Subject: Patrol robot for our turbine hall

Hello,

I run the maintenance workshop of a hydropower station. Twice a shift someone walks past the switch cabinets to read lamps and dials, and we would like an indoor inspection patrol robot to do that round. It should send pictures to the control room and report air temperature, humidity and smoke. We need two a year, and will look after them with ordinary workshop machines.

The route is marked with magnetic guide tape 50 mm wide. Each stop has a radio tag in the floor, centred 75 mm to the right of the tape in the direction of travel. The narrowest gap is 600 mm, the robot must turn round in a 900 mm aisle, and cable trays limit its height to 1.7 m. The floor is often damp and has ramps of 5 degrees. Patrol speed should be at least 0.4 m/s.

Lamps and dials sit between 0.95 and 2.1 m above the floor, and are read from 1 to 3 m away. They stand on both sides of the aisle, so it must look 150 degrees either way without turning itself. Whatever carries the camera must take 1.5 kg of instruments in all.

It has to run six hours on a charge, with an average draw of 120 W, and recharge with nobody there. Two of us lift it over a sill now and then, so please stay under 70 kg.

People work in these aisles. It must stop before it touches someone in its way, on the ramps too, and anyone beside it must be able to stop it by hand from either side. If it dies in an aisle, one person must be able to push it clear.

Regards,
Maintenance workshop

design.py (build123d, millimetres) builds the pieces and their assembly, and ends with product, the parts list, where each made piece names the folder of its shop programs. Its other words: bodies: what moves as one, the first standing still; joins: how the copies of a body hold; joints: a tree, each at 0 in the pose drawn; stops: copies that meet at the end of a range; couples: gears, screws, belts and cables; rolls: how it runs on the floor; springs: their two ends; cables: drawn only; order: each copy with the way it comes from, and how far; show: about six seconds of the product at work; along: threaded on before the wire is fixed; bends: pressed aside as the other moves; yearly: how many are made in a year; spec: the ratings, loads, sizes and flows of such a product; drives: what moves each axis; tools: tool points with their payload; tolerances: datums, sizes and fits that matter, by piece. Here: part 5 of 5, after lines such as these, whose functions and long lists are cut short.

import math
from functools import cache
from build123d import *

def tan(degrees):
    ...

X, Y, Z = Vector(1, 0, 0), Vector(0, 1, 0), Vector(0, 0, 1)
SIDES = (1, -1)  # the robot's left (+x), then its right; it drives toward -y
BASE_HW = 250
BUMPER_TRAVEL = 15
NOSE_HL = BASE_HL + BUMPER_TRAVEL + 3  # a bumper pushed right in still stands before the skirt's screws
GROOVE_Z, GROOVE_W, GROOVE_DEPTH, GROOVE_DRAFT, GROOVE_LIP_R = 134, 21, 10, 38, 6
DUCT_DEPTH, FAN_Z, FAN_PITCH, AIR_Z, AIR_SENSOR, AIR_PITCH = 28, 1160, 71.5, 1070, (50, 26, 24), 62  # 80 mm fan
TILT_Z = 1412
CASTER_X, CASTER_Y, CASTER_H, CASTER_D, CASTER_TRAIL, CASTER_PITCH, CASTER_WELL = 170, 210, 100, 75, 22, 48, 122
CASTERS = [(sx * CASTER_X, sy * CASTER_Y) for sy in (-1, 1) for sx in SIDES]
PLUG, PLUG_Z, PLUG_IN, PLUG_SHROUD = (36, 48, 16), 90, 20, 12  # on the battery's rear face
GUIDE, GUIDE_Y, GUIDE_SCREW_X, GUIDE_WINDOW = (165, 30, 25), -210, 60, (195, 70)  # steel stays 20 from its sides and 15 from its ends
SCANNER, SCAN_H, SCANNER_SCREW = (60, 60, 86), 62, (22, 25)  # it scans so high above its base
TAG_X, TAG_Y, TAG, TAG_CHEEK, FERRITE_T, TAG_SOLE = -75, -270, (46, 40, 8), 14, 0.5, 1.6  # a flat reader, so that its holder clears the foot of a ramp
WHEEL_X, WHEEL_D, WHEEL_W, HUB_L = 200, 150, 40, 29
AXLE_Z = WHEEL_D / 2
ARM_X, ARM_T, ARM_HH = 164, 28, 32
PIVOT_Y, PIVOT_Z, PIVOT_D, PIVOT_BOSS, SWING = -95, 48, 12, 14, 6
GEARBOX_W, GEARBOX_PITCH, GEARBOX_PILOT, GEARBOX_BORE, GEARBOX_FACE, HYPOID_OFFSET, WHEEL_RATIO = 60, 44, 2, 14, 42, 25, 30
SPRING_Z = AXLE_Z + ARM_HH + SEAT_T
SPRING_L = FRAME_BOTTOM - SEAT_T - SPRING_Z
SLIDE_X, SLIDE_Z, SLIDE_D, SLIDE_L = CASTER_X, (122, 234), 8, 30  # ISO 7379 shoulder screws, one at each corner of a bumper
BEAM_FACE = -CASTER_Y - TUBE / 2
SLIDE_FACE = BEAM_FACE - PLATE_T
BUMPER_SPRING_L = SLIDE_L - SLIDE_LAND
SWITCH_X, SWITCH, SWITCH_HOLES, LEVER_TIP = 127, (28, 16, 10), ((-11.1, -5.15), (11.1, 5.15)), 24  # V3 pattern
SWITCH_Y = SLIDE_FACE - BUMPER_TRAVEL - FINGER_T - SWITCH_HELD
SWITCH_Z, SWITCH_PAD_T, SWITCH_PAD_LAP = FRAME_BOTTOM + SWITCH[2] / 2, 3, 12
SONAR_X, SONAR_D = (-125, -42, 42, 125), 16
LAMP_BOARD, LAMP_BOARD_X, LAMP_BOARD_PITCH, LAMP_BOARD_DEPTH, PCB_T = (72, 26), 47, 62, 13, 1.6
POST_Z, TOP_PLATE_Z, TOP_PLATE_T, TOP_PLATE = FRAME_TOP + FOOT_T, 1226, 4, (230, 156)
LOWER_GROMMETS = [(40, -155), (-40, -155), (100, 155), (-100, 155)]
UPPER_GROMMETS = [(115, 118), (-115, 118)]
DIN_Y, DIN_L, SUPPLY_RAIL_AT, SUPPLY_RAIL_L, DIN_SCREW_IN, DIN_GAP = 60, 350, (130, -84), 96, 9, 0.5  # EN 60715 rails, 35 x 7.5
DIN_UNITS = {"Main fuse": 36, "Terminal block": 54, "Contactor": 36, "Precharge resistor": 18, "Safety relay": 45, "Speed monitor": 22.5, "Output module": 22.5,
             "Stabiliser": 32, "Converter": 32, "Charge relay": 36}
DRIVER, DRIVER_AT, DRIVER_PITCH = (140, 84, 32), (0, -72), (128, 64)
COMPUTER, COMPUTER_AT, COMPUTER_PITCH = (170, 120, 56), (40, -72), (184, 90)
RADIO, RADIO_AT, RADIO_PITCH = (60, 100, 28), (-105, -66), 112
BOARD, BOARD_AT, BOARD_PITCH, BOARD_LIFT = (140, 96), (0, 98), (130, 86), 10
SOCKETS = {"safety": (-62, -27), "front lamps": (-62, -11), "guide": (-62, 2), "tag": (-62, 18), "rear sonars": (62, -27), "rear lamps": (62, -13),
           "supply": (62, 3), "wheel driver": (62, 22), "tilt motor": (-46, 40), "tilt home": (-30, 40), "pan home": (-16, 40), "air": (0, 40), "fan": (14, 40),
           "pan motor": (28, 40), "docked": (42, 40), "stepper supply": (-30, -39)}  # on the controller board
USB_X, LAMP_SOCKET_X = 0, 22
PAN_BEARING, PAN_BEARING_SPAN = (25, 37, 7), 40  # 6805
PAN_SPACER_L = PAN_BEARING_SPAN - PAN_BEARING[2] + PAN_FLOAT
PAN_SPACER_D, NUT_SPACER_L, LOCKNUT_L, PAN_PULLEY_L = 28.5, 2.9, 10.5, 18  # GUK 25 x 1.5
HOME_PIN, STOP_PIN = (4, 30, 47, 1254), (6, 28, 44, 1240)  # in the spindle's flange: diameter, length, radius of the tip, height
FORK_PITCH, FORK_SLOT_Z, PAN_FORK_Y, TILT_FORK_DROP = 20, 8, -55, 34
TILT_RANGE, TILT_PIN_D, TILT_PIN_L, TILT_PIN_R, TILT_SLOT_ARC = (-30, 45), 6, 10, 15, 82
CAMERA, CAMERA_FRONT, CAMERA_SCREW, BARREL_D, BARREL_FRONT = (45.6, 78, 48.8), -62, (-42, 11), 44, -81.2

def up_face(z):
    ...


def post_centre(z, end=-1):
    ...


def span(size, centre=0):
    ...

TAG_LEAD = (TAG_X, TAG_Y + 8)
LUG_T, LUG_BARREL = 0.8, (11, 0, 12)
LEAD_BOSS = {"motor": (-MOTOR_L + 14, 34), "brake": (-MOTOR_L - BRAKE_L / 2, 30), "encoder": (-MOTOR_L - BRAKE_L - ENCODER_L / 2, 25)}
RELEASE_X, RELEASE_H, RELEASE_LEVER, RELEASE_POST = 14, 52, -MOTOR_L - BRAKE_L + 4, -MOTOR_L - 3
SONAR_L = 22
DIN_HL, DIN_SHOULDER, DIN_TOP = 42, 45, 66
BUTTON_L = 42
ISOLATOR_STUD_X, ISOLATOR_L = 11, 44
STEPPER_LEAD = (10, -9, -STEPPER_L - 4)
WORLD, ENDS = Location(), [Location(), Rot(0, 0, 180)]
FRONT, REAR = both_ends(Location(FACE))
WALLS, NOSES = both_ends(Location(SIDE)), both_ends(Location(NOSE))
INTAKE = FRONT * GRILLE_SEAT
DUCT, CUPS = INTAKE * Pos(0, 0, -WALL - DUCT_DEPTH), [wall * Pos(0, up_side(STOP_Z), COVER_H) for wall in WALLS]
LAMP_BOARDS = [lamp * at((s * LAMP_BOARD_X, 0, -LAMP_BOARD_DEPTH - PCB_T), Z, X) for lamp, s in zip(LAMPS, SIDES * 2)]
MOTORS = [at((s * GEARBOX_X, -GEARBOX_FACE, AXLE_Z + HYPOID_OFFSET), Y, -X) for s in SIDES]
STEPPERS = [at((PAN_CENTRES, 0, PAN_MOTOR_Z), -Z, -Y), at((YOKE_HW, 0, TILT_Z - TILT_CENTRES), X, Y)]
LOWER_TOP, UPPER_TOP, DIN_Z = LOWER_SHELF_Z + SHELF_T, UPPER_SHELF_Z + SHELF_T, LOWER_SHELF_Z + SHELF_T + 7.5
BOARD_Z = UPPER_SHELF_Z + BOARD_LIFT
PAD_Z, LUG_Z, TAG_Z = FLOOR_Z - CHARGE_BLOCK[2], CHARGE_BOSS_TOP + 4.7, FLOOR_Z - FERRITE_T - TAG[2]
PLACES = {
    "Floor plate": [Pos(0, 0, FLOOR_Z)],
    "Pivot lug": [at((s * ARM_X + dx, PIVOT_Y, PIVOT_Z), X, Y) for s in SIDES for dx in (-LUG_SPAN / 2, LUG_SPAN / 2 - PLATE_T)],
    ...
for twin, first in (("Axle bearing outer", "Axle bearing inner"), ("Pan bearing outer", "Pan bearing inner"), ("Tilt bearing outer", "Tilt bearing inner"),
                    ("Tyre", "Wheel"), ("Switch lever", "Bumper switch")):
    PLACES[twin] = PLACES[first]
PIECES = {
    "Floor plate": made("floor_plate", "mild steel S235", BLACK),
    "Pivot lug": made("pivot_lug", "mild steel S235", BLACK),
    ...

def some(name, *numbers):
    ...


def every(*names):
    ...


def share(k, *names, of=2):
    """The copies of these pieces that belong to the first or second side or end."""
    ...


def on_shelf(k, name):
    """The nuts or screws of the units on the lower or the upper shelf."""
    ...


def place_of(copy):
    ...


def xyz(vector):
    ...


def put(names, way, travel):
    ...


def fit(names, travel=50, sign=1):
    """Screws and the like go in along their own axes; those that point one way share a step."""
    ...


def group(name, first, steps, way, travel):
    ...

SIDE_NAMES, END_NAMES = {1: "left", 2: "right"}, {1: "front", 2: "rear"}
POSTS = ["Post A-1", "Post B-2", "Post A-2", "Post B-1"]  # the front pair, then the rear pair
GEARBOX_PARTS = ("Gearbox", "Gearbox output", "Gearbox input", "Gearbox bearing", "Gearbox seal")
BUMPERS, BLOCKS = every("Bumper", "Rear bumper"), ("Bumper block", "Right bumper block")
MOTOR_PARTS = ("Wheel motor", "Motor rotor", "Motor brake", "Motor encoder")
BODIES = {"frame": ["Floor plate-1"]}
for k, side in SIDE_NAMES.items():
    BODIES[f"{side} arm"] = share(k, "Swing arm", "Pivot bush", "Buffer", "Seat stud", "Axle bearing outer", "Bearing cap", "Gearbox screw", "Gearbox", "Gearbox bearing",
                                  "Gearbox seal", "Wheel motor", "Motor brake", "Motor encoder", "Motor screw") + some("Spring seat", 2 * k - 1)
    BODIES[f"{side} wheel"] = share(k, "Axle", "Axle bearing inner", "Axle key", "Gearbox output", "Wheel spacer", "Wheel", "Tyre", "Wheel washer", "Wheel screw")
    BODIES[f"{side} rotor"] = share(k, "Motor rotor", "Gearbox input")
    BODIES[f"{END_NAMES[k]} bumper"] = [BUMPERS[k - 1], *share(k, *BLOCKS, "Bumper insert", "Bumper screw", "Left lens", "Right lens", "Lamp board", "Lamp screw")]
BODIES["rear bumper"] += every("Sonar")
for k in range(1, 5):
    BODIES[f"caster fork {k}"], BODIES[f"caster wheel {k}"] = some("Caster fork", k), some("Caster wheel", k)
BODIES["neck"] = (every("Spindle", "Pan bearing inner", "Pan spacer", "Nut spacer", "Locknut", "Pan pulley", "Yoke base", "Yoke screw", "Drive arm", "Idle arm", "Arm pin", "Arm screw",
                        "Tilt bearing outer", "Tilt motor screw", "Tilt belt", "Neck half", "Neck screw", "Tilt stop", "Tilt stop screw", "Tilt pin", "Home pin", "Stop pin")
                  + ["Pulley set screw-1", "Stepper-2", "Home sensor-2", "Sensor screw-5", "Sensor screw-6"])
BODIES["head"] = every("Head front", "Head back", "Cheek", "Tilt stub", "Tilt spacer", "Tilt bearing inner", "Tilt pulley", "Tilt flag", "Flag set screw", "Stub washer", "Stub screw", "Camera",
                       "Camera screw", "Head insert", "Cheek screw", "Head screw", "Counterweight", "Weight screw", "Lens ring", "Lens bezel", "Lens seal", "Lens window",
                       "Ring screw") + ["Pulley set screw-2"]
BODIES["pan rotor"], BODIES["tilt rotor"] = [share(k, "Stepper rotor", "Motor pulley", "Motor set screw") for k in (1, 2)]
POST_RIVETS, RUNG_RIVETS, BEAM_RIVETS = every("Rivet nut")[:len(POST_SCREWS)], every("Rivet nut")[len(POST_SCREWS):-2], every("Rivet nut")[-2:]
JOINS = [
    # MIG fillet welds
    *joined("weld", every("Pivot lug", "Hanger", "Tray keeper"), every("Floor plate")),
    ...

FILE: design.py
def hinge(name, on_body, moves, point, axis, **more):
    return {"name": name, "type": "hinge", "on": on_body, "moves": moves, "at": xyz(point), "axis": xyz(axis), **more}


JOINTS, STOPS, COUPLES, DRIVES, SPRINGS = [], [], [], [], []
for (k, side), s in zip(SIDE_NAMES.items(), SIDES):
    arm, wheel, rotor, bumper = f"{side} arm", f"{side} wheel", f"{side} rotor", f"{END_NAMES[k]} bumper"
    JOINTS += [hinge(f"{side} swing", "frame", arm, (s * ARM_X, PIVOT_Y, PIVOT_Z), X, range=[-SWING, SWING]),
               hinge(wheel, arm, wheel, (s * WHEEL_X, 0, AXLE_Z), X),
               hinge(rotor, arm, rotor, MOTORS[k - 1].position, Y),
               {"name": bumper, "type": "slide", "on": "frame", "moves": bumper, "at": [0, s * SLIDE_FACE, sum(SLIDE_Z) / 2], "axis": [0, s, 0], "range": [0, BUMPER_TRAVEL]}]
    STOPS += [{"joint": f"{side} swing", "at": SWING, "between": [f"Buffer-{2 * k - 1}", f"Stop plate-{k}"]},
              {"joint": f"{side} swing", "at": -SWING, "between": [f"Buffer-{2 * k}", "Floor plate-1"]},
              {"joint": bumper, "at": 0, "between": [f"Bumper block-{k}", f"Slide screw-{4 * k - 3}"]},
              {"joint": bumper, "at": BUMPER_TRAVEL, "between": [f"Bumper block-{k}", f"Slide plate-{2 * k - 1}"]}]
    COUPLES += [{"follows": rotor, "drive": wheel, "ratio": WHEEL_RATIO, "between": [f"Gearbox input-{k}", f"Gearbox output-{k}"], "unit": True}]
    DRIVES += [{"joint": wheel, "by": [f"Wheel motor-{k}", f"Motor rotor-{k}"], "rated": 7.5, "peak": 15, "speed": 600, "brake": True}]
    SPRINGS += [{"copy": f"Wheel spring-{k}", "from": [arm, [s * ARM_X, 0, SPRING_Z]], "to": ["frame", [s * ARM_X, 0, SPRING_Z + SPRING_L]]}]
    SPRINGS += [{"copy": copy, "from": [bumper, xyz(place_of(copy).position)], "to": ["frame", xyz((place_of(copy) * Pos(0, 0, BUMPER_SPRING_L)).position)]}
                for copy in share(k, "Bumper spring")]
for k, (x, y) in enumerate(CASTERS, 1):
    JOINTS += [hinge(f"caster swivel {k}", "frame", f"caster fork {k}", (x, y, 90), Z),
               hinge(f"caster wheel {k}", f"caster fork {k}", f"caster wheel {k}", (x, y + CASTER_TRAIL, CASTER_D / 2), X)]
JOINTS += [hinge("pan", "frame", "neck", (0, 0, TOP_PLATE_Z), Z, range=[-170, 170]),
           hinge("pan rotor", "frame", "pan rotor", STEPPERS[0].position, Z),
           hinge("tilt", "neck", "head", (0, 0, TILT_Z), -X, range=list(TILT_RANGE)),
           hinge("tilt rotor", "neck", "tilt rotor", STEPPERS[1].position, -X)]
for k, axis in enumerate(("pan", "tilt"), 1):
    COUPLES += [{"follows": f"{axis} rotor", "drive": axis, "between": [f"Motor pulley-{k}", f"{axis.title()} pulley-1"], "belt": f"{axis.title()} belt-1"}]
    DRIVES += [{"joint": axis, "by": [f"Stepper-{k}", f"Stepper rotor-{k}"], "rated": 1, "peak": 1.5, "speed": (60, 40)[k - 1], "brake": False}]


def drive_steps(k, out):
    """One swing arm with its axle, spring, gearmotor and wheel."""
    axle = group(f"axle {k}", share(k, "Axle"), [*put(some("Axle bearing inner", 2 * k - 1) + some("Axle bearing outer", 2 * k - 1), -out, 70),
                                                 *put(some("Axle bearing inner", 2 * k) + some("Axle bearing outer", 2 * k), out, 60),
                                                 *put(share(k, "Wheel spacer"), out, 50), *put(share(k, "Axle key"), Z, 10)], out, 100)
    arm = [*fit(share(k, "Pivot bush"), 20, -1), *fit(some("Buffer", 2 * k), 15), *fit(share(k, "Seat stud"), 15), *put(some("Spring seat", 2 * k - 1), Z, 15), *axle]
    gearmotor = [*put(share(k, *MOTOR_PARTS), -Y, 30), *fit(share(k, "Motor screw"), 20)]
    return [{"group": f"arm {k}", "steps": [{"put": share(k, "Swing arm")}, *arm]},
            {"put": [f"@arm {k}"], "path": [[0, 0, 31], xyz(-120 * out), [0, 0, 200]]},
            {"put": some("Buffer", 2 * k - 1), "path": [[0, 0, 10], xyz(100 * out)]},
            *put(share(k, "Pivot pin"), out, 52), *put(share(k, "Pivot clip"), Z, 20),
            *group(f"spring {k}", share(k, "Wheel spring"), put(some("Spring seat", 2 * k), Z, 15), out, 40), *fit(share(k, "Seat screw")),
            *group(f"gearmotor {k}", share(k, *GEARBOX_PARTS), gearmotor, -out, 65),
            *put(share(k, "Bearing cap"), out, 50), *fit(share(k, "Gearbox screw")),
            *put(share(k, "Wheel", "Tyre"), out, 80), *put(share(k, "Wheel washer"), out, 20), *fit(share(k, "Wheel screw"))]


def mount_steps(k, out):
    """One bumper's springs, blocks and switches."""
    steps = put(share(k, "Bumper spring"), out, 30)
    for n, name in zip((2 * k - 1, 2 * k), BLOCKS):
        steps += group(f"block {n}", some(name, k), fit(share(n, "Bumper insert", of=4), 15), out, 40)
    steps += fit(share(k, "Slide screw"))
    for n in (2 * k - 1, 2 * k):
        steps += put(share(n, "Bumper switch", "Switch lever", of=4), Z, 30)
    return steps + put(share(k, "Nut plate"), out, 40) + fit(share(k, "Switch screw"), 20)


def bumper_steps(k, out, extras=()):
    inside = [step for lens, n in (("Left lens", 2 * k - 1), ("Right lens", 2 * k))
              for step in group(f"lamp {n}", some(lens, k), [*fit(some("Lamp board", n), 15, -1), *fit(share(n, "Lamp screw", of=4), 15)], -out, 60)]
    return [*group(f"bumper {k}", [BUMPERS[k - 1]], [*inside, *extras], out, 100), *fit(share(k, "Bumper screw"), 15)]


def cover_steps(k, out):
    button = group(f"stop {k}", some("Button cup", k), [*fit(some("Stop button", k)), *fit(some("Button nut", 4 + k))], out, 80)
    return group(f"cover {k}", some("Upper cover", k), button, out, 80)


def stepper_group(k, way, travel):
    return group(f"stepper {k}", share(k, "Stepper", "Stepper rotor"), [*fit(share(k, "Motor pulley"), 20), *fit(share(k, "Motor set screw"), 10)], way, travel)


def shelf_steps(k, name, extras, grommets):
    steps = [*fit(on_shelf(k, "Shelf nut"), 10), *put(grommets, Z, 10), *extras]
    return [{"group": name, "steps": [{"put": every(name)}, *steps]}, {"put": ["@" + name], "path": [[0, 0, 6], [0, -450, 0]]}, *fit(share(k, "Shelf screw"), 20)]


FRONT_OUT, REAR_OUT, INTAKE_OUT = [place.z_axis.direction for place in (FRONT, REAR, INTAKE)]
ORDER = [
    {"put": every("Floor plate")}, *put(every("Pivot lug", "Tray keeper"), Z, 60), *put(every("Hanger"), Z, 60), *put(every("Stop plate"), Z, 70), *put(every("Side rail"), Z, 30),
    *[step for k, out in ((1, -Y), (2, Y)) for step in group(f"beam {k}", some("Cross beam", k), [
        *put(share(k, "Crush sleeve"), Z, 30), *put(share(k, "Caster leg", "Switch pad"), -Z, 30), *put(share(k, "Caster plate"), -Z, 30),
        *put(share(k, "Slide plate"), out, 30)], out, 130)],
    *put(["Nose rib-1"], -X, 40), *put(["Nose rib-2"], X, 40),
    *fit(BEAM_RIVETS, 12), *fit(every("Tray nut"), 10), *fit(every("Tower pin"), 30),
    *[step for k in range(1, 5) for step in put(share(k, "Caster top", "Caster fork", "Caster wheel", of=4), -Z, 110)], *fit(every("Caster screw"), 20),
    *drive_steps(1, X), *drive_steps(2, -X),
    {"group": "guide", "steps": [{"put": every("Guide bracket")}, *put(every("Guide sensor"), -Z, 30), *put(every("Scanner"), -Y, 30), *fit(every("Guide screw", "Scanner screw"), 15)]},
    {"put": ["@guide"], "path": [[0, 0, 72], [0, -150, 0]]}, *fit(every("Bracket screw"), 20),
    *group("tag", every("Tag reader"), put(every("Ferrite sheet"), Z, 15), -Z, 20), *put(every("Tag holder"), -Z, 20),
    *[step for k in SIDE_NAMES for step in group(f"charge contact {k}", share(k, "Charge block"), [
        *put(share(k, "Thin nut"), -Z, 10), *put(share(k, "Charge pad"), -Z, 10), *fit(share(k, "Pad screw")), *fit(some("Pad nut", 2 * k - 1, 2 * k), 15)], -Z, 30)],
    *put(every("Cable lug"), Z, 200), *fit(some("Pad nut", 5, 6), 200),
    *fit(every("Underside screw"), 20),
    *group("tower frame", every("Top plate"), [
        *put(POSTS[:2], -Y, 60), *put(POSTS[2:], Y, 60), *put(every("Tower foot"), -Z, 30), *put(share(1, "Lower rung", "Upper rung"), -Y, 40),
        *put(share(2, "Lower rung", "Upper rung"), Y, 40), *put(share(1, "Shell tab"), -Y, 30), *put(share(2, "Shell tab"), Y, 30),
        *put(every("Stop lug"), Z, 10), *put(every("Motor bracket"), X, 90), *put(every("Fork standoff"), -Z, 25), *fit(POST_RIVETS + RUNG_RIVETS, 12),
        *[step for k, wall in enumerate(WALLS, 1) for step in put(share(k, "Cable holder"), wall.z_axis.direction, 40)]], Z, 60),
    *fit(every("Foot washer"), 20), *fit(every("Foot bolt"), 40), *mount_steps(1, -Y), *mount_steps(2, Y),
    *shelf_steps(1, "Lower shelf", [*put(every("Mounting rail", "Supply rail", "Wheel driver"), Z, 20), *fit(on_shelf(1, "Unit screw"), 15),
                                    *put(every(*DIN_UNITS), Z, 15)], some("Grommet", 1, 2, 3, 4)),
    *shelf_steps(2, "Upper shelf", [*put(every("Board standoff"), -Z, 15), *put(every("Computer", "Radio", "Controller board"), Z, 20),
                                    *fit(on_shelf(2, "Unit screw") + every("Board screw"), 15)], some("Grommet", 5, 6)),
    *group("pan bearing", every("Pan housing"), [*put(share(1, "Pan bearing inner", "Pan bearing outer"), -Z, 15), *put(every("Pan spacer"), Z, 50),
                                                 *put(share(2, "Pan bearing inner", "Pan bearing outer"), Z, 15)], -Z, 30),
    *fit(every("Housing screw"), 20), *group("spindle", every("Spindle"), put(every("Home pin", "Stop pin"), -Y, 20), Z, 95),
    *put(every("Nut spacer"), -Z, 40), *put(every("Pan pulley"), -Z, 35), *fit(every("Locknut"), 20), *fit(["Pulley set screw-1"], 10),
    *stepper_group(1, X, 80), *fit(every("Pan motor screw"), 20),
    {"put": every("Pan belt"), "in_place": "threaded"},  # a closed loop, laid on from below with the motor slid in
    *put(["Home sensor-1"], -Y, 30), *fit(some("Sensor screw", 3, 4), 15),
    *group("yoke base", every("Yoke base"), fit(every("Arm pin"), 15, -1), Z, 20), *fit(every("Yoke screw"), 25),
    *group("drive arm", every("Drive arm"), [*put(share(1, "Tilt bearing inner", "Tilt bearing outer", "Tilt pin"), X, 15), *stepper_group(2, -X, 30),
                                             *fit(every("Tilt motor screw"), 15)], X, 60),
    *group("idle arm", every("Idle arm"), put(share(2, "Tilt bearing inner", "Tilt bearing outer", "Tilt pin"), -X, 15), -X, 30), *fit(every("Arm screw"), 20),
    *group("deck", every("Deck"), fit(every("Deck insert"), 15), Z, 220), *fit(every("Deck screw"), 20),
    *put(every("Neck half"), Z, 170), *fit(every("Neck screw"), 15),
    *[step for k, out in ((1, X), (2, -X))
      for step in group(f"cheek {k}", some("Cheek", k), [*put(some("Tilt stub", k), -out, 30), *put(some("Tilt spacer", k), out, 30)], -out, 27)],
    *put(every("Tilt pulley"), X, 20), *put(every("Tilt flag"), -X, 20), *fit(every("Stub washer"), 10), *fit(every("Stub screw"), 15), *fit(["Pulley set screw-2", "Flag set screw-1"], 10),
    {"put": every("Tilt belt"), "in_place": "threaded"},  # a closed loop, laid on with the motor slid up and the neck's halves off
    *put(["Home sensor-2"], -Z, 10), *put(every("Tilt stop"), -X, 20), *fit(some("Sensor screw", 5, 6) + every("Tilt stop screw"), 20),
    *put(every("Camera"), -Y, 100), *fit(every("Camera screw"), 15),
    *group("face", every("Head front"), [*fit(every("Head insert"), 10), *put(every("Lens ring"), -Y, 10), *fit(every("Ring screw"), 10), *put(every("Lens bezel"), -Y, 10),
                                         *put(every("Lens window"), -Y, 10), *put(every("Lens seal"), Y, 15)], -Y, 130),
    *fit(every("Cheek screw"), 15), *group("head back", every("Head back"), [*put(every("Counterweight"), -Y, 90), *fit(every("Weight screw"), 15)], Y, 90),
    *fit(every("Head screw"), 80),
    *put(["Base side-1"], X, 20), *put(["Base side-2"], -X, 20), *fit(every("Base side screw"), 15),
    *group("front", every("Front shell"), [
        *put(every("Front panel"), FRONT_OUT, 10),
        *group("duct", every("Air duct"), [*fit(every("Fan insert", "Air sensor insert"), 15), *fit(share(2, "Magnet"), 10, -1), *put(every("Fan", "Air sensor"), -INTAKE_OUT, 40),
                                           *put(every("Fan guard"), -INTAKE_OUT, 15), *fit(every("Fan screw") + some("Sensor screw", 1, 2))], -INTAKE_OUT, 60)], FRONT_OUT, 70),
    *group("rear", every("Rear shell"), [*put(every("Door block", "Isolator"), -REAR_OUT, 60), *put(every("Door insert"), -REAR_OUT, 15),
                                         *fit(every("Reset button", "Key switch", "Brake release")), *fit(some("Button nut", 1, 2, 3, 4))], REAR_OUT, 70),
    *fit(every("Shell screw"), 15), *put(every("Door"), REAR_OUT, 20), *fit(every("Door screw"), 20),
    *[step for k, wall in enumerate(WALLS, 1) for step in group(f"wall {k}", some("Side wall", k), fit(share(k, "Cover standoff"), 15, -1), wall.z_axis.direction, 20)],
    *fit(every("Wall screw"), 15), *fit(every("Lower cover"), 20),
    *[step for k, wall in enumerate(WALLS, 1) for step in cover_steps(k, wall.z_axis.direction)], *fit(every("Cover screw"), 15),
    *put(["Skirt-1"], -Y, 300), *fit(share(1, "Skirt screw"), 15), *bumper_steps(1, -Y),
    *put(every("Filter mat"), INTAKE_OUT, 20),
    *group("grille", every("Grille"), [*put(every("Filter frame"), -INTAKE_OUT, 10), *fit(share(1, "Magnet"), 10, -1)], INTAKE_OUT, 20),
    # the battery is changed by undoing these last steps, with the robot standing on its wheels
    *group("battery", every("Battery tray"), [*fit(every("Strap stud"), 15, -1), *fit(every("Skirt nut"), 10), *put(every("Battery mat"), Z, 40), *put(every("Battery"), Z, 40),
                                              *put(every("Battery strap"), Z, 160), *fit(every("Strap nut"), 20)], Y, 500),
    *fit(every("Tray screw"), 20), *put(every("Battery plug"), Y, 150),
    *put(["Skirt-2"], Y, 300), *fit(share(2, "Skirt screw"), 15), *bumper_steps(2, Y, fit(every("Sonar"))),
]


def lead(d, finish, *route):
    """A cable through corner points, bent at 3.6 diameters; a body's name in the route holds for the points after it."""
    body, corners = "frame", []
    for item in route:
        if isinstance(item, str):
            body = item
        else:
            corners.append((body, Vector(item)))
    ways = [(b - a).normalized() for (_, a), (_, b) in zip(corners, corners[1:])]
    through = [(*corners[0], ways[0])]
    for (body, corner), before, after in zip(corners[1:], ways, ways[1:]):
        reach = 3.6 * d * tan(before.get_angle(after) / 2)
        through += [(body, corner - before * reach, before), (body, corner + after * reach, after)]
    through.append((*corners[-1], ways[-1]))
    kept = [b for a, b in zip(through, through[1:-1]) if (b[1] - a[1]).length > 1.5]
    return {"d": d, "finish": finish, "through": [[body, xyz(point), xyz(way)] for body, point, way in (through[0], *kept, through[-1])]}


def point(place, x, y, z):
    return (place * Pos(x, y, z)).position


def terminal(name, end, dx=0, up=30, out=0, nth=0):
    """On the front (-1) or rear (1) face of a rail unit, or so far out from it."""
    return PLACES[name][nth].position + Vector(dx, end * (DIN_HL + out), up)


def link(d, finish, end, a, b, out):
    """A loop between two rail units, each given as (name, dx, up, nth)."""
    return lead(d, finish, *(terminal(name, end, dx, up, reach, nth) for (name, dx, up, nth), reach in ((a, 0), (a, out), (b, out), (b, 0))))


def riser(name, dx, end=1, nth=0):
    """Up from the rear (1) or front (-1) shoulder of a rail unit."""
    start = PLACES[name][nth].position + Vector(dx, end * (DIN_HL - 4), DIN_SHOULDER)
    return [start, start + 50 * Z]


def socket(name, drop_from, dx=0):
    """Down into a plug on the controller board."""
    x, y = BOARD_AT[0] + SOCKETS[name][0] + dx, BOARD_AT[1] + SOCKETS[name][1]
    return [(x, y, drop_from), (x, y, BOARD_Z + PCB_T)]


def up_post(end, lane, top):
    """Beside the front right or rear left post, outside both shelves."""
    return [point(end, 8 - post_centre(z).X, post_centre(z).Y + 20 + 6 * lane, z) for z in (264, top)]


def behind(place, dx, dy, depth):
    """Out of the back of a panel control, to so far behind its panel."""
    return [point(place, dx, dy, -z) for z in (BUTTON_L, depth)]


def behind_isolator(side):
    return [point(PLACES["Isolator"][0], side * ISOLATOR_STUD_X, 0, -ISOLATOR_L - out) for out in (24, 0)]


def through_grommet(k, dx, dy, *heights):
    x, y = (LOWER_GROMMETS + UPPER_GROMMETS)[k]
    return [(x + dx, y + dy, z) for z in heights]


def into(name, end, dx, up, out, nth=0):
    """The last stretch of a lead to a rail unit's front (-1) or rear (1) face."""
    return [terminal(name, end, dx, up, reach, nth) for reach in (out, 0)]


def into_driver(x, up, out):
    """The last stretch of a lead to the wheel driver's rear face; up counts from the rail, as at a rail unit."""
    return [(x, DRIVER_REAR + reach, DIN_Z + up) for reach in (out, 0)]


# Rails
#   25.6 V, 30 A: battery with its own fuse, plug, main fuse, isolator, distribution block (4 mm2).
#   29.2 V, 10 A, charging: pads, charge relay, main fuse, battery; that is ahead of the isolator, so an isolated robot charges with its block dead.
#   The dock's own voltage closes the relay, which wakes a pack that has cut out; it conducts one way, so off the dock the pads are dead.
#   25.6 V, 25 A, drives: block, two contactors in series, wheel driver, which feeds each motor (12 A peak). The precharge resistor bridges the
#   second contactor, which closes 1 s after the first: 47 ohms fill the driver's 2200 uF with 0.6 A at most, and a time constant of 0.1 s.
#   25.6 V, 2 A, controller board: lamps (4 x 18 mA), fan (0.1 A, pulsed down to 24 V), and the RS-485 sensors: sonars, guide, tag, air.
#   25.6 V, 2 A, steppers: through a contact of the safety relay to the two drivers on the controller board (1.2 A a phase).
#   12 V, 5 A: converter, computer; the computer feeds the radio and the camera over their network cables.
#   5 V, 0.5 A, made on the controller board: microcontroller and both home sensors.
#   24 V, 2.5 A, stop circuit: stabiliser, safety relay with its three modules and the encoders (0.45 A), scanner (0.2 A), contactor coils (0.4 A),
#   brakes (0.8 A to open, 0.2 A held), and the wheel driver's logic and ready contact (0.15 A), which stay up through every stop.
# Safety relay, speed monitor and two output modules, joined by their side bus
#   15 of 20 inputs: stop buttons 2, scanner 2, its warning 1, bumpers 2, key 2, reset 1, brake release 1, the contactors' mirror contacts 1 (all on
#   the relay), the driver's ready contact 1 (first module), the controller's pulses and its drive request 2 (second module).
#   10 of 12 contacts. Relay: first contactor, second contactor, brake supply, stepper supply. First module: torque off A, torque off B, the driver's
#   speed limit. Second module, dry to the controller: warned, stopped, creep.
#   Both encoders end at the speed monitor, which passes their signals on to the wheel driver.
# Stops
#   Every stop takes the driver's torque off and breaks the brake supply. For the scanner that is all, and the patrol goes on 2 s after it is clear.
#   The stop buttons, bumpers, brake release, overspeed, a trip of the driver and 0.2 s without the controller's pulses also drop both contactors,
#   and want the reset button; a welded contactor shows at its mirror contact and bars the reset. The stop buttons also cut the steppers, which then home again.
#   Each brake hangs on an output of the wheel driver, fed through the relay's contact, so either can apply it. The driver opens it only once it holds the
#   motor, and applies it at every halt and when it trips. On the dock the controller takes its drive request back, and the contactors open.
#   The speed monitor trips when a wheel passes 0.6 m/s forward (patrol: 0.5) or 0.1 m/s backward (creep: 0.08), and at 0.1 m/s both ways while
#   the key switch is held to override scanner and bumpers.
# Each run is drawn as one cable, whatever its cores, and most plugs and lugs are left out
RED, DARK, SIGNAL, YELLOW, BLUE = "red rubber", "black rubber", "grey rubber", "yellow rubber", "blue rubber"
DRIVER_Z, PLUG_LOOP_Y = LOWER_TOP + 20, 238
PLUS_POLE, MINUS_POLE = [point(PLACES["Battery plug"][0], s * PLUG[0] / 4, PLUG[1], 0) for s in SIDES]
PLUS_LUG, MINUS_LUG = [point(lug, *LUG_BARREL) for lug in PLACES["Cable lug"]]
PAN_PLUG = point(STEPPERS[0], *STEPPER_LEAD)
DRIVER_FRONT, DRIVER_REAR = span(DRIVER[1], DRIVER_AT[1])
COMPUTER_FRONT, COMPUTER_REAR = span(COMPUTER[1], COMPUTER_AT[1])
RESET, KEY_SWITCH, RELEASE, LEFT_STOP, RIGHT_STOP = [p for name in ("Reset button", "Key switch", "Brake release", "Stop button") for p in PLACES[name]]
CABLES = [
    lead(5, RED, PLUS_POLE, *[(PLUS_POLE.X, PLUG_LOOP_Y, z) for z in (PLUS_POLE.Z, 262)], *through_grommet(2, 0.5, -9, 280, DIN_Z + 30), *into("Main fuse", 1, 0, 30, 22)),
    lead(5, DARK, MINUS_POLE, *[(MINUS_POLE.X, PLUG_LOOP_Y, z) for z in (MINUS_POLE.Z, 284)], *through_grommet(2, -10, 4, 300, DIN_Z + 16), *into("Terminal block", 1, -4, 16, 45)),
    lead(4, RED, PLUS_LUG, PLUS_LUG + 190 * Z, *through_grommet(2, 11, -1, 290, DIN_Z + 30), *into("Charge relay", 1, 0, 30, 20)),
    lead(4, DARK, MINUS_LUG, MINUS_LUG + 160 * Z, *through_grommet(2, 5, 11, 240, DIN_Z + 16), *into("Charge relay", 1, 12, 16, 44)),
    link(4, RED, -1, ("Charge relay", 0, 30, 0), ("Main fuse", 0, 30, 0), 24),
    link(4, DARK, -1, ("Charge relay", 0, 16, 0), ("Terminal block", 18, 16, 0), 24),
    lead(5, RED, *riser("Main fuse", 12, -1), *through_grommet(4, 10, -4, 560, 740), *behind_isolator(-1)),
    lead(5, RED, *riser("Terminal block", -8), *through_grommet(4, -1, 13, 560, 700), *behind_isolator(1)),
    link(5, RED, -1, ("Terminal block", -8, 30, 0), ("Contactor", 0, 30, 0), 20),
    link(5, RED, 1, ("Contactor", 0, 30, 0), ("Contactor", 0, 30, 1), 20),
    link(3, RED, 1, ("Contactor", -10, 16, 1), ("Precharge resistor", -5, 16, 0), 16),
    link(3, RED, -1, ("Contactor", -10, 40, 1), ("Precharge resistor", -5, 40, 0), 14),
    lead(5, RED, *into("Contactor", -1, 0, 30, 12, 1)[::-1], *into_driver(-15.5, 14, 12)),
    lead(5, DARK, *into("Terminal block", -1, -19.5, 12.5, DIN_Y - DIN_HL - DRIVER_REAR)[::-1]),
    lead(5, DARK, *into("Terminal block", -1, 6, 4, 22)[::-1], *into("Converter", 1, 8, 4, 22)),
    link(4, DARK, 1, ("Converter", 0, 32, 0), ("Stabiliser", 0, 32, 0), 18),
    lead(3, YELLOW, *riser("Stabiliser", -8, -1), *riser("Safety relay", 18, -1)[::-1]),
    lead(3, YELLOW, *into("Stabiliser", 1, -8, 3, 28)[::-1], *into_driver(38, 3, 16)),
    link(4, RED, 1, ("Terminal block", -16, 5, 0), ("Safety relay", 10, 5, 0), 24),
    # coil and mirror contact of each contactor; brake supply; torque off, speed limit and ready; the encoders' signals
    link(4, YELLOW, -1, ("Safety relay", 18, 26, 0), ("Contactor", -10, 26, 1), 17),
    link(4, YELLOW, -1, ("Safety relay", 18, 1, 0), ("Contactor", -8, 1, 0), 17),
    lead(4, YELLOW, *into("Safety relay", -1, 8, 8, 22)[::-1], *into_driver(-42, 8, 24)),
    lead(4, YELLOW, *into("Output module", -1, 0, 3, 31)[::-1], *into_driver(-51, 3, 17)),
    lead(4, SIGNAL, *into("Speed monitor", -1, 5, 15, 14)[::-1], *into_driver(-32, 15, 14)),
    lead(4, YELLOW, (SCANNER[0] / 2, -250, 84), (84, -250, 84), (84, -184, 130), (84, -184, 250), *through_grommet(0, 8, -9, 300, DIN_Z + 70), *into("Safety relay", -1, 12, 40, 34)),
    lead(5, DARK, *riser("Terminal block", 18), *through_grommet(4, -1, -9, 560, 668), *socket("supply", 668)),
    lead(4, RED, *riser("Safety relay", 0, -1), *through_grommet(5, 6, -11, 560, 696), *socket("stepper supply", 696)),
    lead(4, SIGNAL, *riser("Output module", 0, -1, 1), *through_grommet(5, -5, -11, 560, 640), *socket("safety", 640)),
    lead(3, SIGNAL, *riser("Charge relay", -8), *through_grommet(4, 11, 5, 560, 660), *socket("docked", 660)),
    lead(4, DARK, *riser("Converter", 0), *through_grommet(5, 13, -2, 560, 708), (-40, 30, 708), (-40, 30, 622), (-40, COMPUTER_REAR, 622)),
    # each data lead leaves 30 straight for its plugs
    lead(5, BLUE, *[(-20, y, 618) for y in (COMPUTER_FRONT, COMPUTER_FRONT - 50)], *[(RADIO_AT[0], y, 618) for y in (COMPUTER_FRONT - 50, RADIO_AT[1] - RADIO[1] / 2)]),
    lead(4, BLUE, (105, COMPUTER_REAR, 617), (105, 36, 617), (105, 36, 680), (USB_X, 6, 680), (USB_X, 6, 617), (USB_X, BOARD_AT[1] - BOARD[1] / 2 + 3, 617)),
    lead(4, SIGNAL, (22, DRIVER_REAR, DRIVER_Z), (22, DRIVER_REAR + 18, DRIVER_Z), (22, DRIVER_REAR + 18, 460), *through_grommet(4, -9, 5, 570, 648), *socket("wheel driver", 648)),
    lead(4, YELLOW, *behind(LEFT_STOP, 0, 0, 60), (76, 30, 960), *through_grommet(4, -10, -4, 740, 578), (40, 120, 500), *riser("Safety relay", 18)[::-1]),
    lead(4, YELLOW, *behind(RIGHT_STOP, 0, 0, 60), (-76, 30, 960), *through_grommet(5, -12, -3, 740, 560), *riser("Safety relay", -18)[::-1]),
    lead(4, YELLOW, *behind(KEY_SWITCH, 0, 0, 62), *behind(RESET, -4, 0, 62)[::-1]),
    lead(4, YELLOW, *behind(RESET, 4, 0, 66), (-92, 92, 980), *through_grommet(5, -3, -2, 740, 560), *riser("Safety relay", -9)[::-1]),
    lead(3, YELLOW, *behind(RELEASE, 0, 6, 84), *through_grommet(5, 5, -1, 740, 560), *riser("Safety relay", 0)[::-1]),
    lead(3, SIGNAL, *[point(DUCT, 24, up_face(FAN_Z) - down, -19) for down in (40, 54)], (24, 20, 940), *socket("fan", 720)),
    lead(3, SIGNAL, *[point(DUCT, 10, up_face(AIR_Z), -out) for out in (3, 18)], (12, 30, 940), *socket("air", 720)),
    lead(3, SIGNAL, (0, PAN_FORK_Y - 6, HOME_PIN[3]), (0, -88, HOME_PIN[3]), (-54, -88, 1238), (-54, -88, 1100), *socket("pan home", 700)),

    lead(4, DARK, PAN_PLUG, PAN_PLUG + 28 * X, PAN_PLUG + (28, 0, -40), (50, 50, 1080), *socket("pan motor", 720)),
    # the head's three cables hang slack under the spindle and twist along its bore
    lead(4, DARK, *socket("tilt motor", 760)[::-1], (-30, 40, 1040), (-2, 5.5, 1120), "neck", (-2, 5.5, 1266), (-15, 8, 1292), point(STEPPERS[1], *STEPPER_LEAD)),
    lead(3, SIGNAL, *socket("tilt home", 740)[::-1], (-12, -25, 1040), (-2, -5.5, 1120), "neck", (-2, -5.5, 1266), (-16, -6.5, 1294), (-16, -6.5, 1322), (-42, 0, 1348),
         (-42, 0, TILT_Z - TILT_FORK_DROP - 6)),
    lead(5, BLUE, (60, COMPUTER_REAR, 626), (60, 38, 626), (60, 38, 720), (-42, 10, 900), (-42, 4, 1040), (-5.5, 0, 1120), "neck", (-5.5, 0, 1268), (-18, 0, 1294), (-18, 0, 1352),
         (-8, 56, 1372), "head", (0, 56, TILT_Z + 4), (0, CAMERA_FRONT + CAMERA[1], TILT_Z + 4)),
    lead(4, SIGNAL, (-70, GUIDE_Y + GUIDE[1] / 2, 38), (-70, -178, 38), (-70, -178, 216), *up_post(WORLD, 2, 668), *socket("guide", 668)),
    lead(4, SIGNAL, (*TAG_LEAD, TAG_Z + TAG[2] + 8), (*TAG_LEAD, 70), (-84, -188, 110), (-84, -188, 246), *up_post(WORLD, 1, 684), *socket("tag", 684)),
]
for (k, side), s, motor, end in zip(SIDE_NAMES.items(), SIDES, MOTORS, ENDS):
    for part, d, finish, dx, dy, high in (("motor", 7, DARK, 7, 7, 308), ("brake", 4, YELLOW, -4, 2, 294), ("encoder", 4, SIGNAL, -11, -6, 282)):
        gland = point(motor, 0, LEAD_BOSS[part][1], LEAD_BOSS[part][0])
        way_up = through_grommet(k - 1, s * dx, dy, high, DIN_Z + 36 if part == "encoder" else DRIVER_Z)
        way_in = into("Speed monitor", -1, 5 * s, 34, 42) if part == "encoder" else [(way_up[0][0], DRIVER_FRONT, DRIVER_Z)]
        CABLES.append(lead(d, finish, f"{side} arm", gland, gland + 30 * Z, "frame", (gland.X - s * 8, gland.Y - 4, 250), *way_up, *way_in))
    sheath = point(motor, RELEASE_X, RELEASE_H, RELEASE_POST + 1.5)
    CABLES.append(lead(5, DARK, f"{side} arm", sheath, sheath + 70 * Y, "frame", (sheath.X, 20, 226), *through_grommet(3, 5 * s, 8, 268, 410),
                       *through_grommet(5, 5 * s, 10, 560, 740), *behind(RELEASE, -4 * s, -3, 66)[::-1]))
    name, (left_lamp, right_lamp), switch_end = END_NAMES[k], LAMP_BOARDS[2 * k - 2:2 * k], SWITCH_X - SWITCH[0] / 2
    CABLES += [
        lead(3, DARK, f"{name} bumper", *[point(left_lamp, -LAMP_SOCKET_X, 0, z) for z in (0, -20)], point(end, 145, -280, 208), point(end, -145, -280, 208),
             *[point(right_lamp, LAMP_SOCKET_X, 0, z) for z in (-20, 0)]),
        lead(3, DARK, f"{name} bumper", *[point(right_lamp, -LAMP_SOCKET_X, 0, z) for z in (0, -20)], "frame", point(end, -191, -240, 214), point(end, -191, -182, 222),
             *up_post(end, 2 + s, 652), *socket(f"{name} lamps", 652)),
        lead(3, YELLOW, *[point(end, side_x * switch_end, SWITCH_Y - 3, SWITCH_Z) for side_x in SIDES]),
        lead(3, YELLOW, *[(-x, s * (SWITCH_Y + 3), z) for x, z in ((switch_end, SWITCH_Z), (94, SWITCH_Z), (94, 216))], (-94, s * BEAM_FACE, 282),
             *through_grommet(2 * k - 1, -13, -4, 304, DIN_Z + 40), *into("Safety relay", -s, -18, 40, 24)),
    ]
SONAR_BACK = NOSE_HL - GROOVE_DEPTH - SONAR_L
CABLES += [lead(3, SIGNAL, "rear bumper", *[(x, SONAR_BACK - out, GROOVE_Z) for x, out in ((a + 3.5, 0), (a + 3.5, 13), (b - 3.5, 13), (b - 3.5, 0))])
           for a, b in zip(SONAR_X, SONAR_X[1:])]
CABLES.append(lead(3, SIGNAL, "rear bumper", *[(SONAR_X[-1] + 3.5, SONAR_BACK - out, GROOVE_Z) for out in (0, 22)], "frame", (135, 230, 118), (140, 184, 140), (140, 184, 232),
                   *up_post(ENDS[1], 0, 640), *socket("rear sonars", 640)))


product = {
    "name": "Indoor inspection patrol robot",
    "yearly": 2,
    "pieces": PIECES,
    "bodies": BODIES,
    "joins": JOINS,
    "joints": JOINTS,
    "stops": STOPS,
    "couples": COUPLES,
    "drives": DRIVES,
    "springs": SPRINGS,
    "bends": [list(pair) for pair in zip(every("Switch lever"), share(1, *BLOCKS) + share(2, *BLOCKS))],
    "rolls": {"along": [0, -1, 0], "wheels": [[f"{side} wheel", f"Tyre-{k}"] for k, side in SIDE_NAMES.items()] + [[f"caster wheel {k}", f"Caster wheel-{k}"] for k in range(1, 5)]},
    "tools": [{"on": "Camera-1", "at": [0, CAMERA_FRONT + CAMERA[1] / 2, TILT_Z], "payload_kg": 1.5}],
    "tolerances": {"Pan housing": {"features": [{"at": [PAN_BEARING[1] / 2 - 1, 0, z], "place": 0.03} for z in (PAN_BEARING[2], PAN_BEARING_SPAN)]},
                   "Pan spacer": {"features": [{"at": [PAN_SPACER_D / 2 - 1, 0, PAN_SPACER_L], "place": 0.04}]}},
    "cables": CABLES,
    "order": ORDER,
    "show": [{"light": True, "seconds": 0.3}, {"move": {"roll": 600}, "seconds": 1.3}, {"move": {"pan": -80, "tilt": 35}, "seconds": 1.4}, {"move": {"tilt": -25}, "seconds": 1.5},
             {"move": {"pan": 50, "tilt": 10}, "seconds": 2.2}, {"move": {"pan": 0, "tilt": 0, "roll": 950}, "seconds": 0.9}],
    "spec": {"size": [2 * BASE_HW, 2 * NOSE_HL, 1500], "grams": 63000, "volts": 25.6, "watts": 120, "run_hours": 6},
}
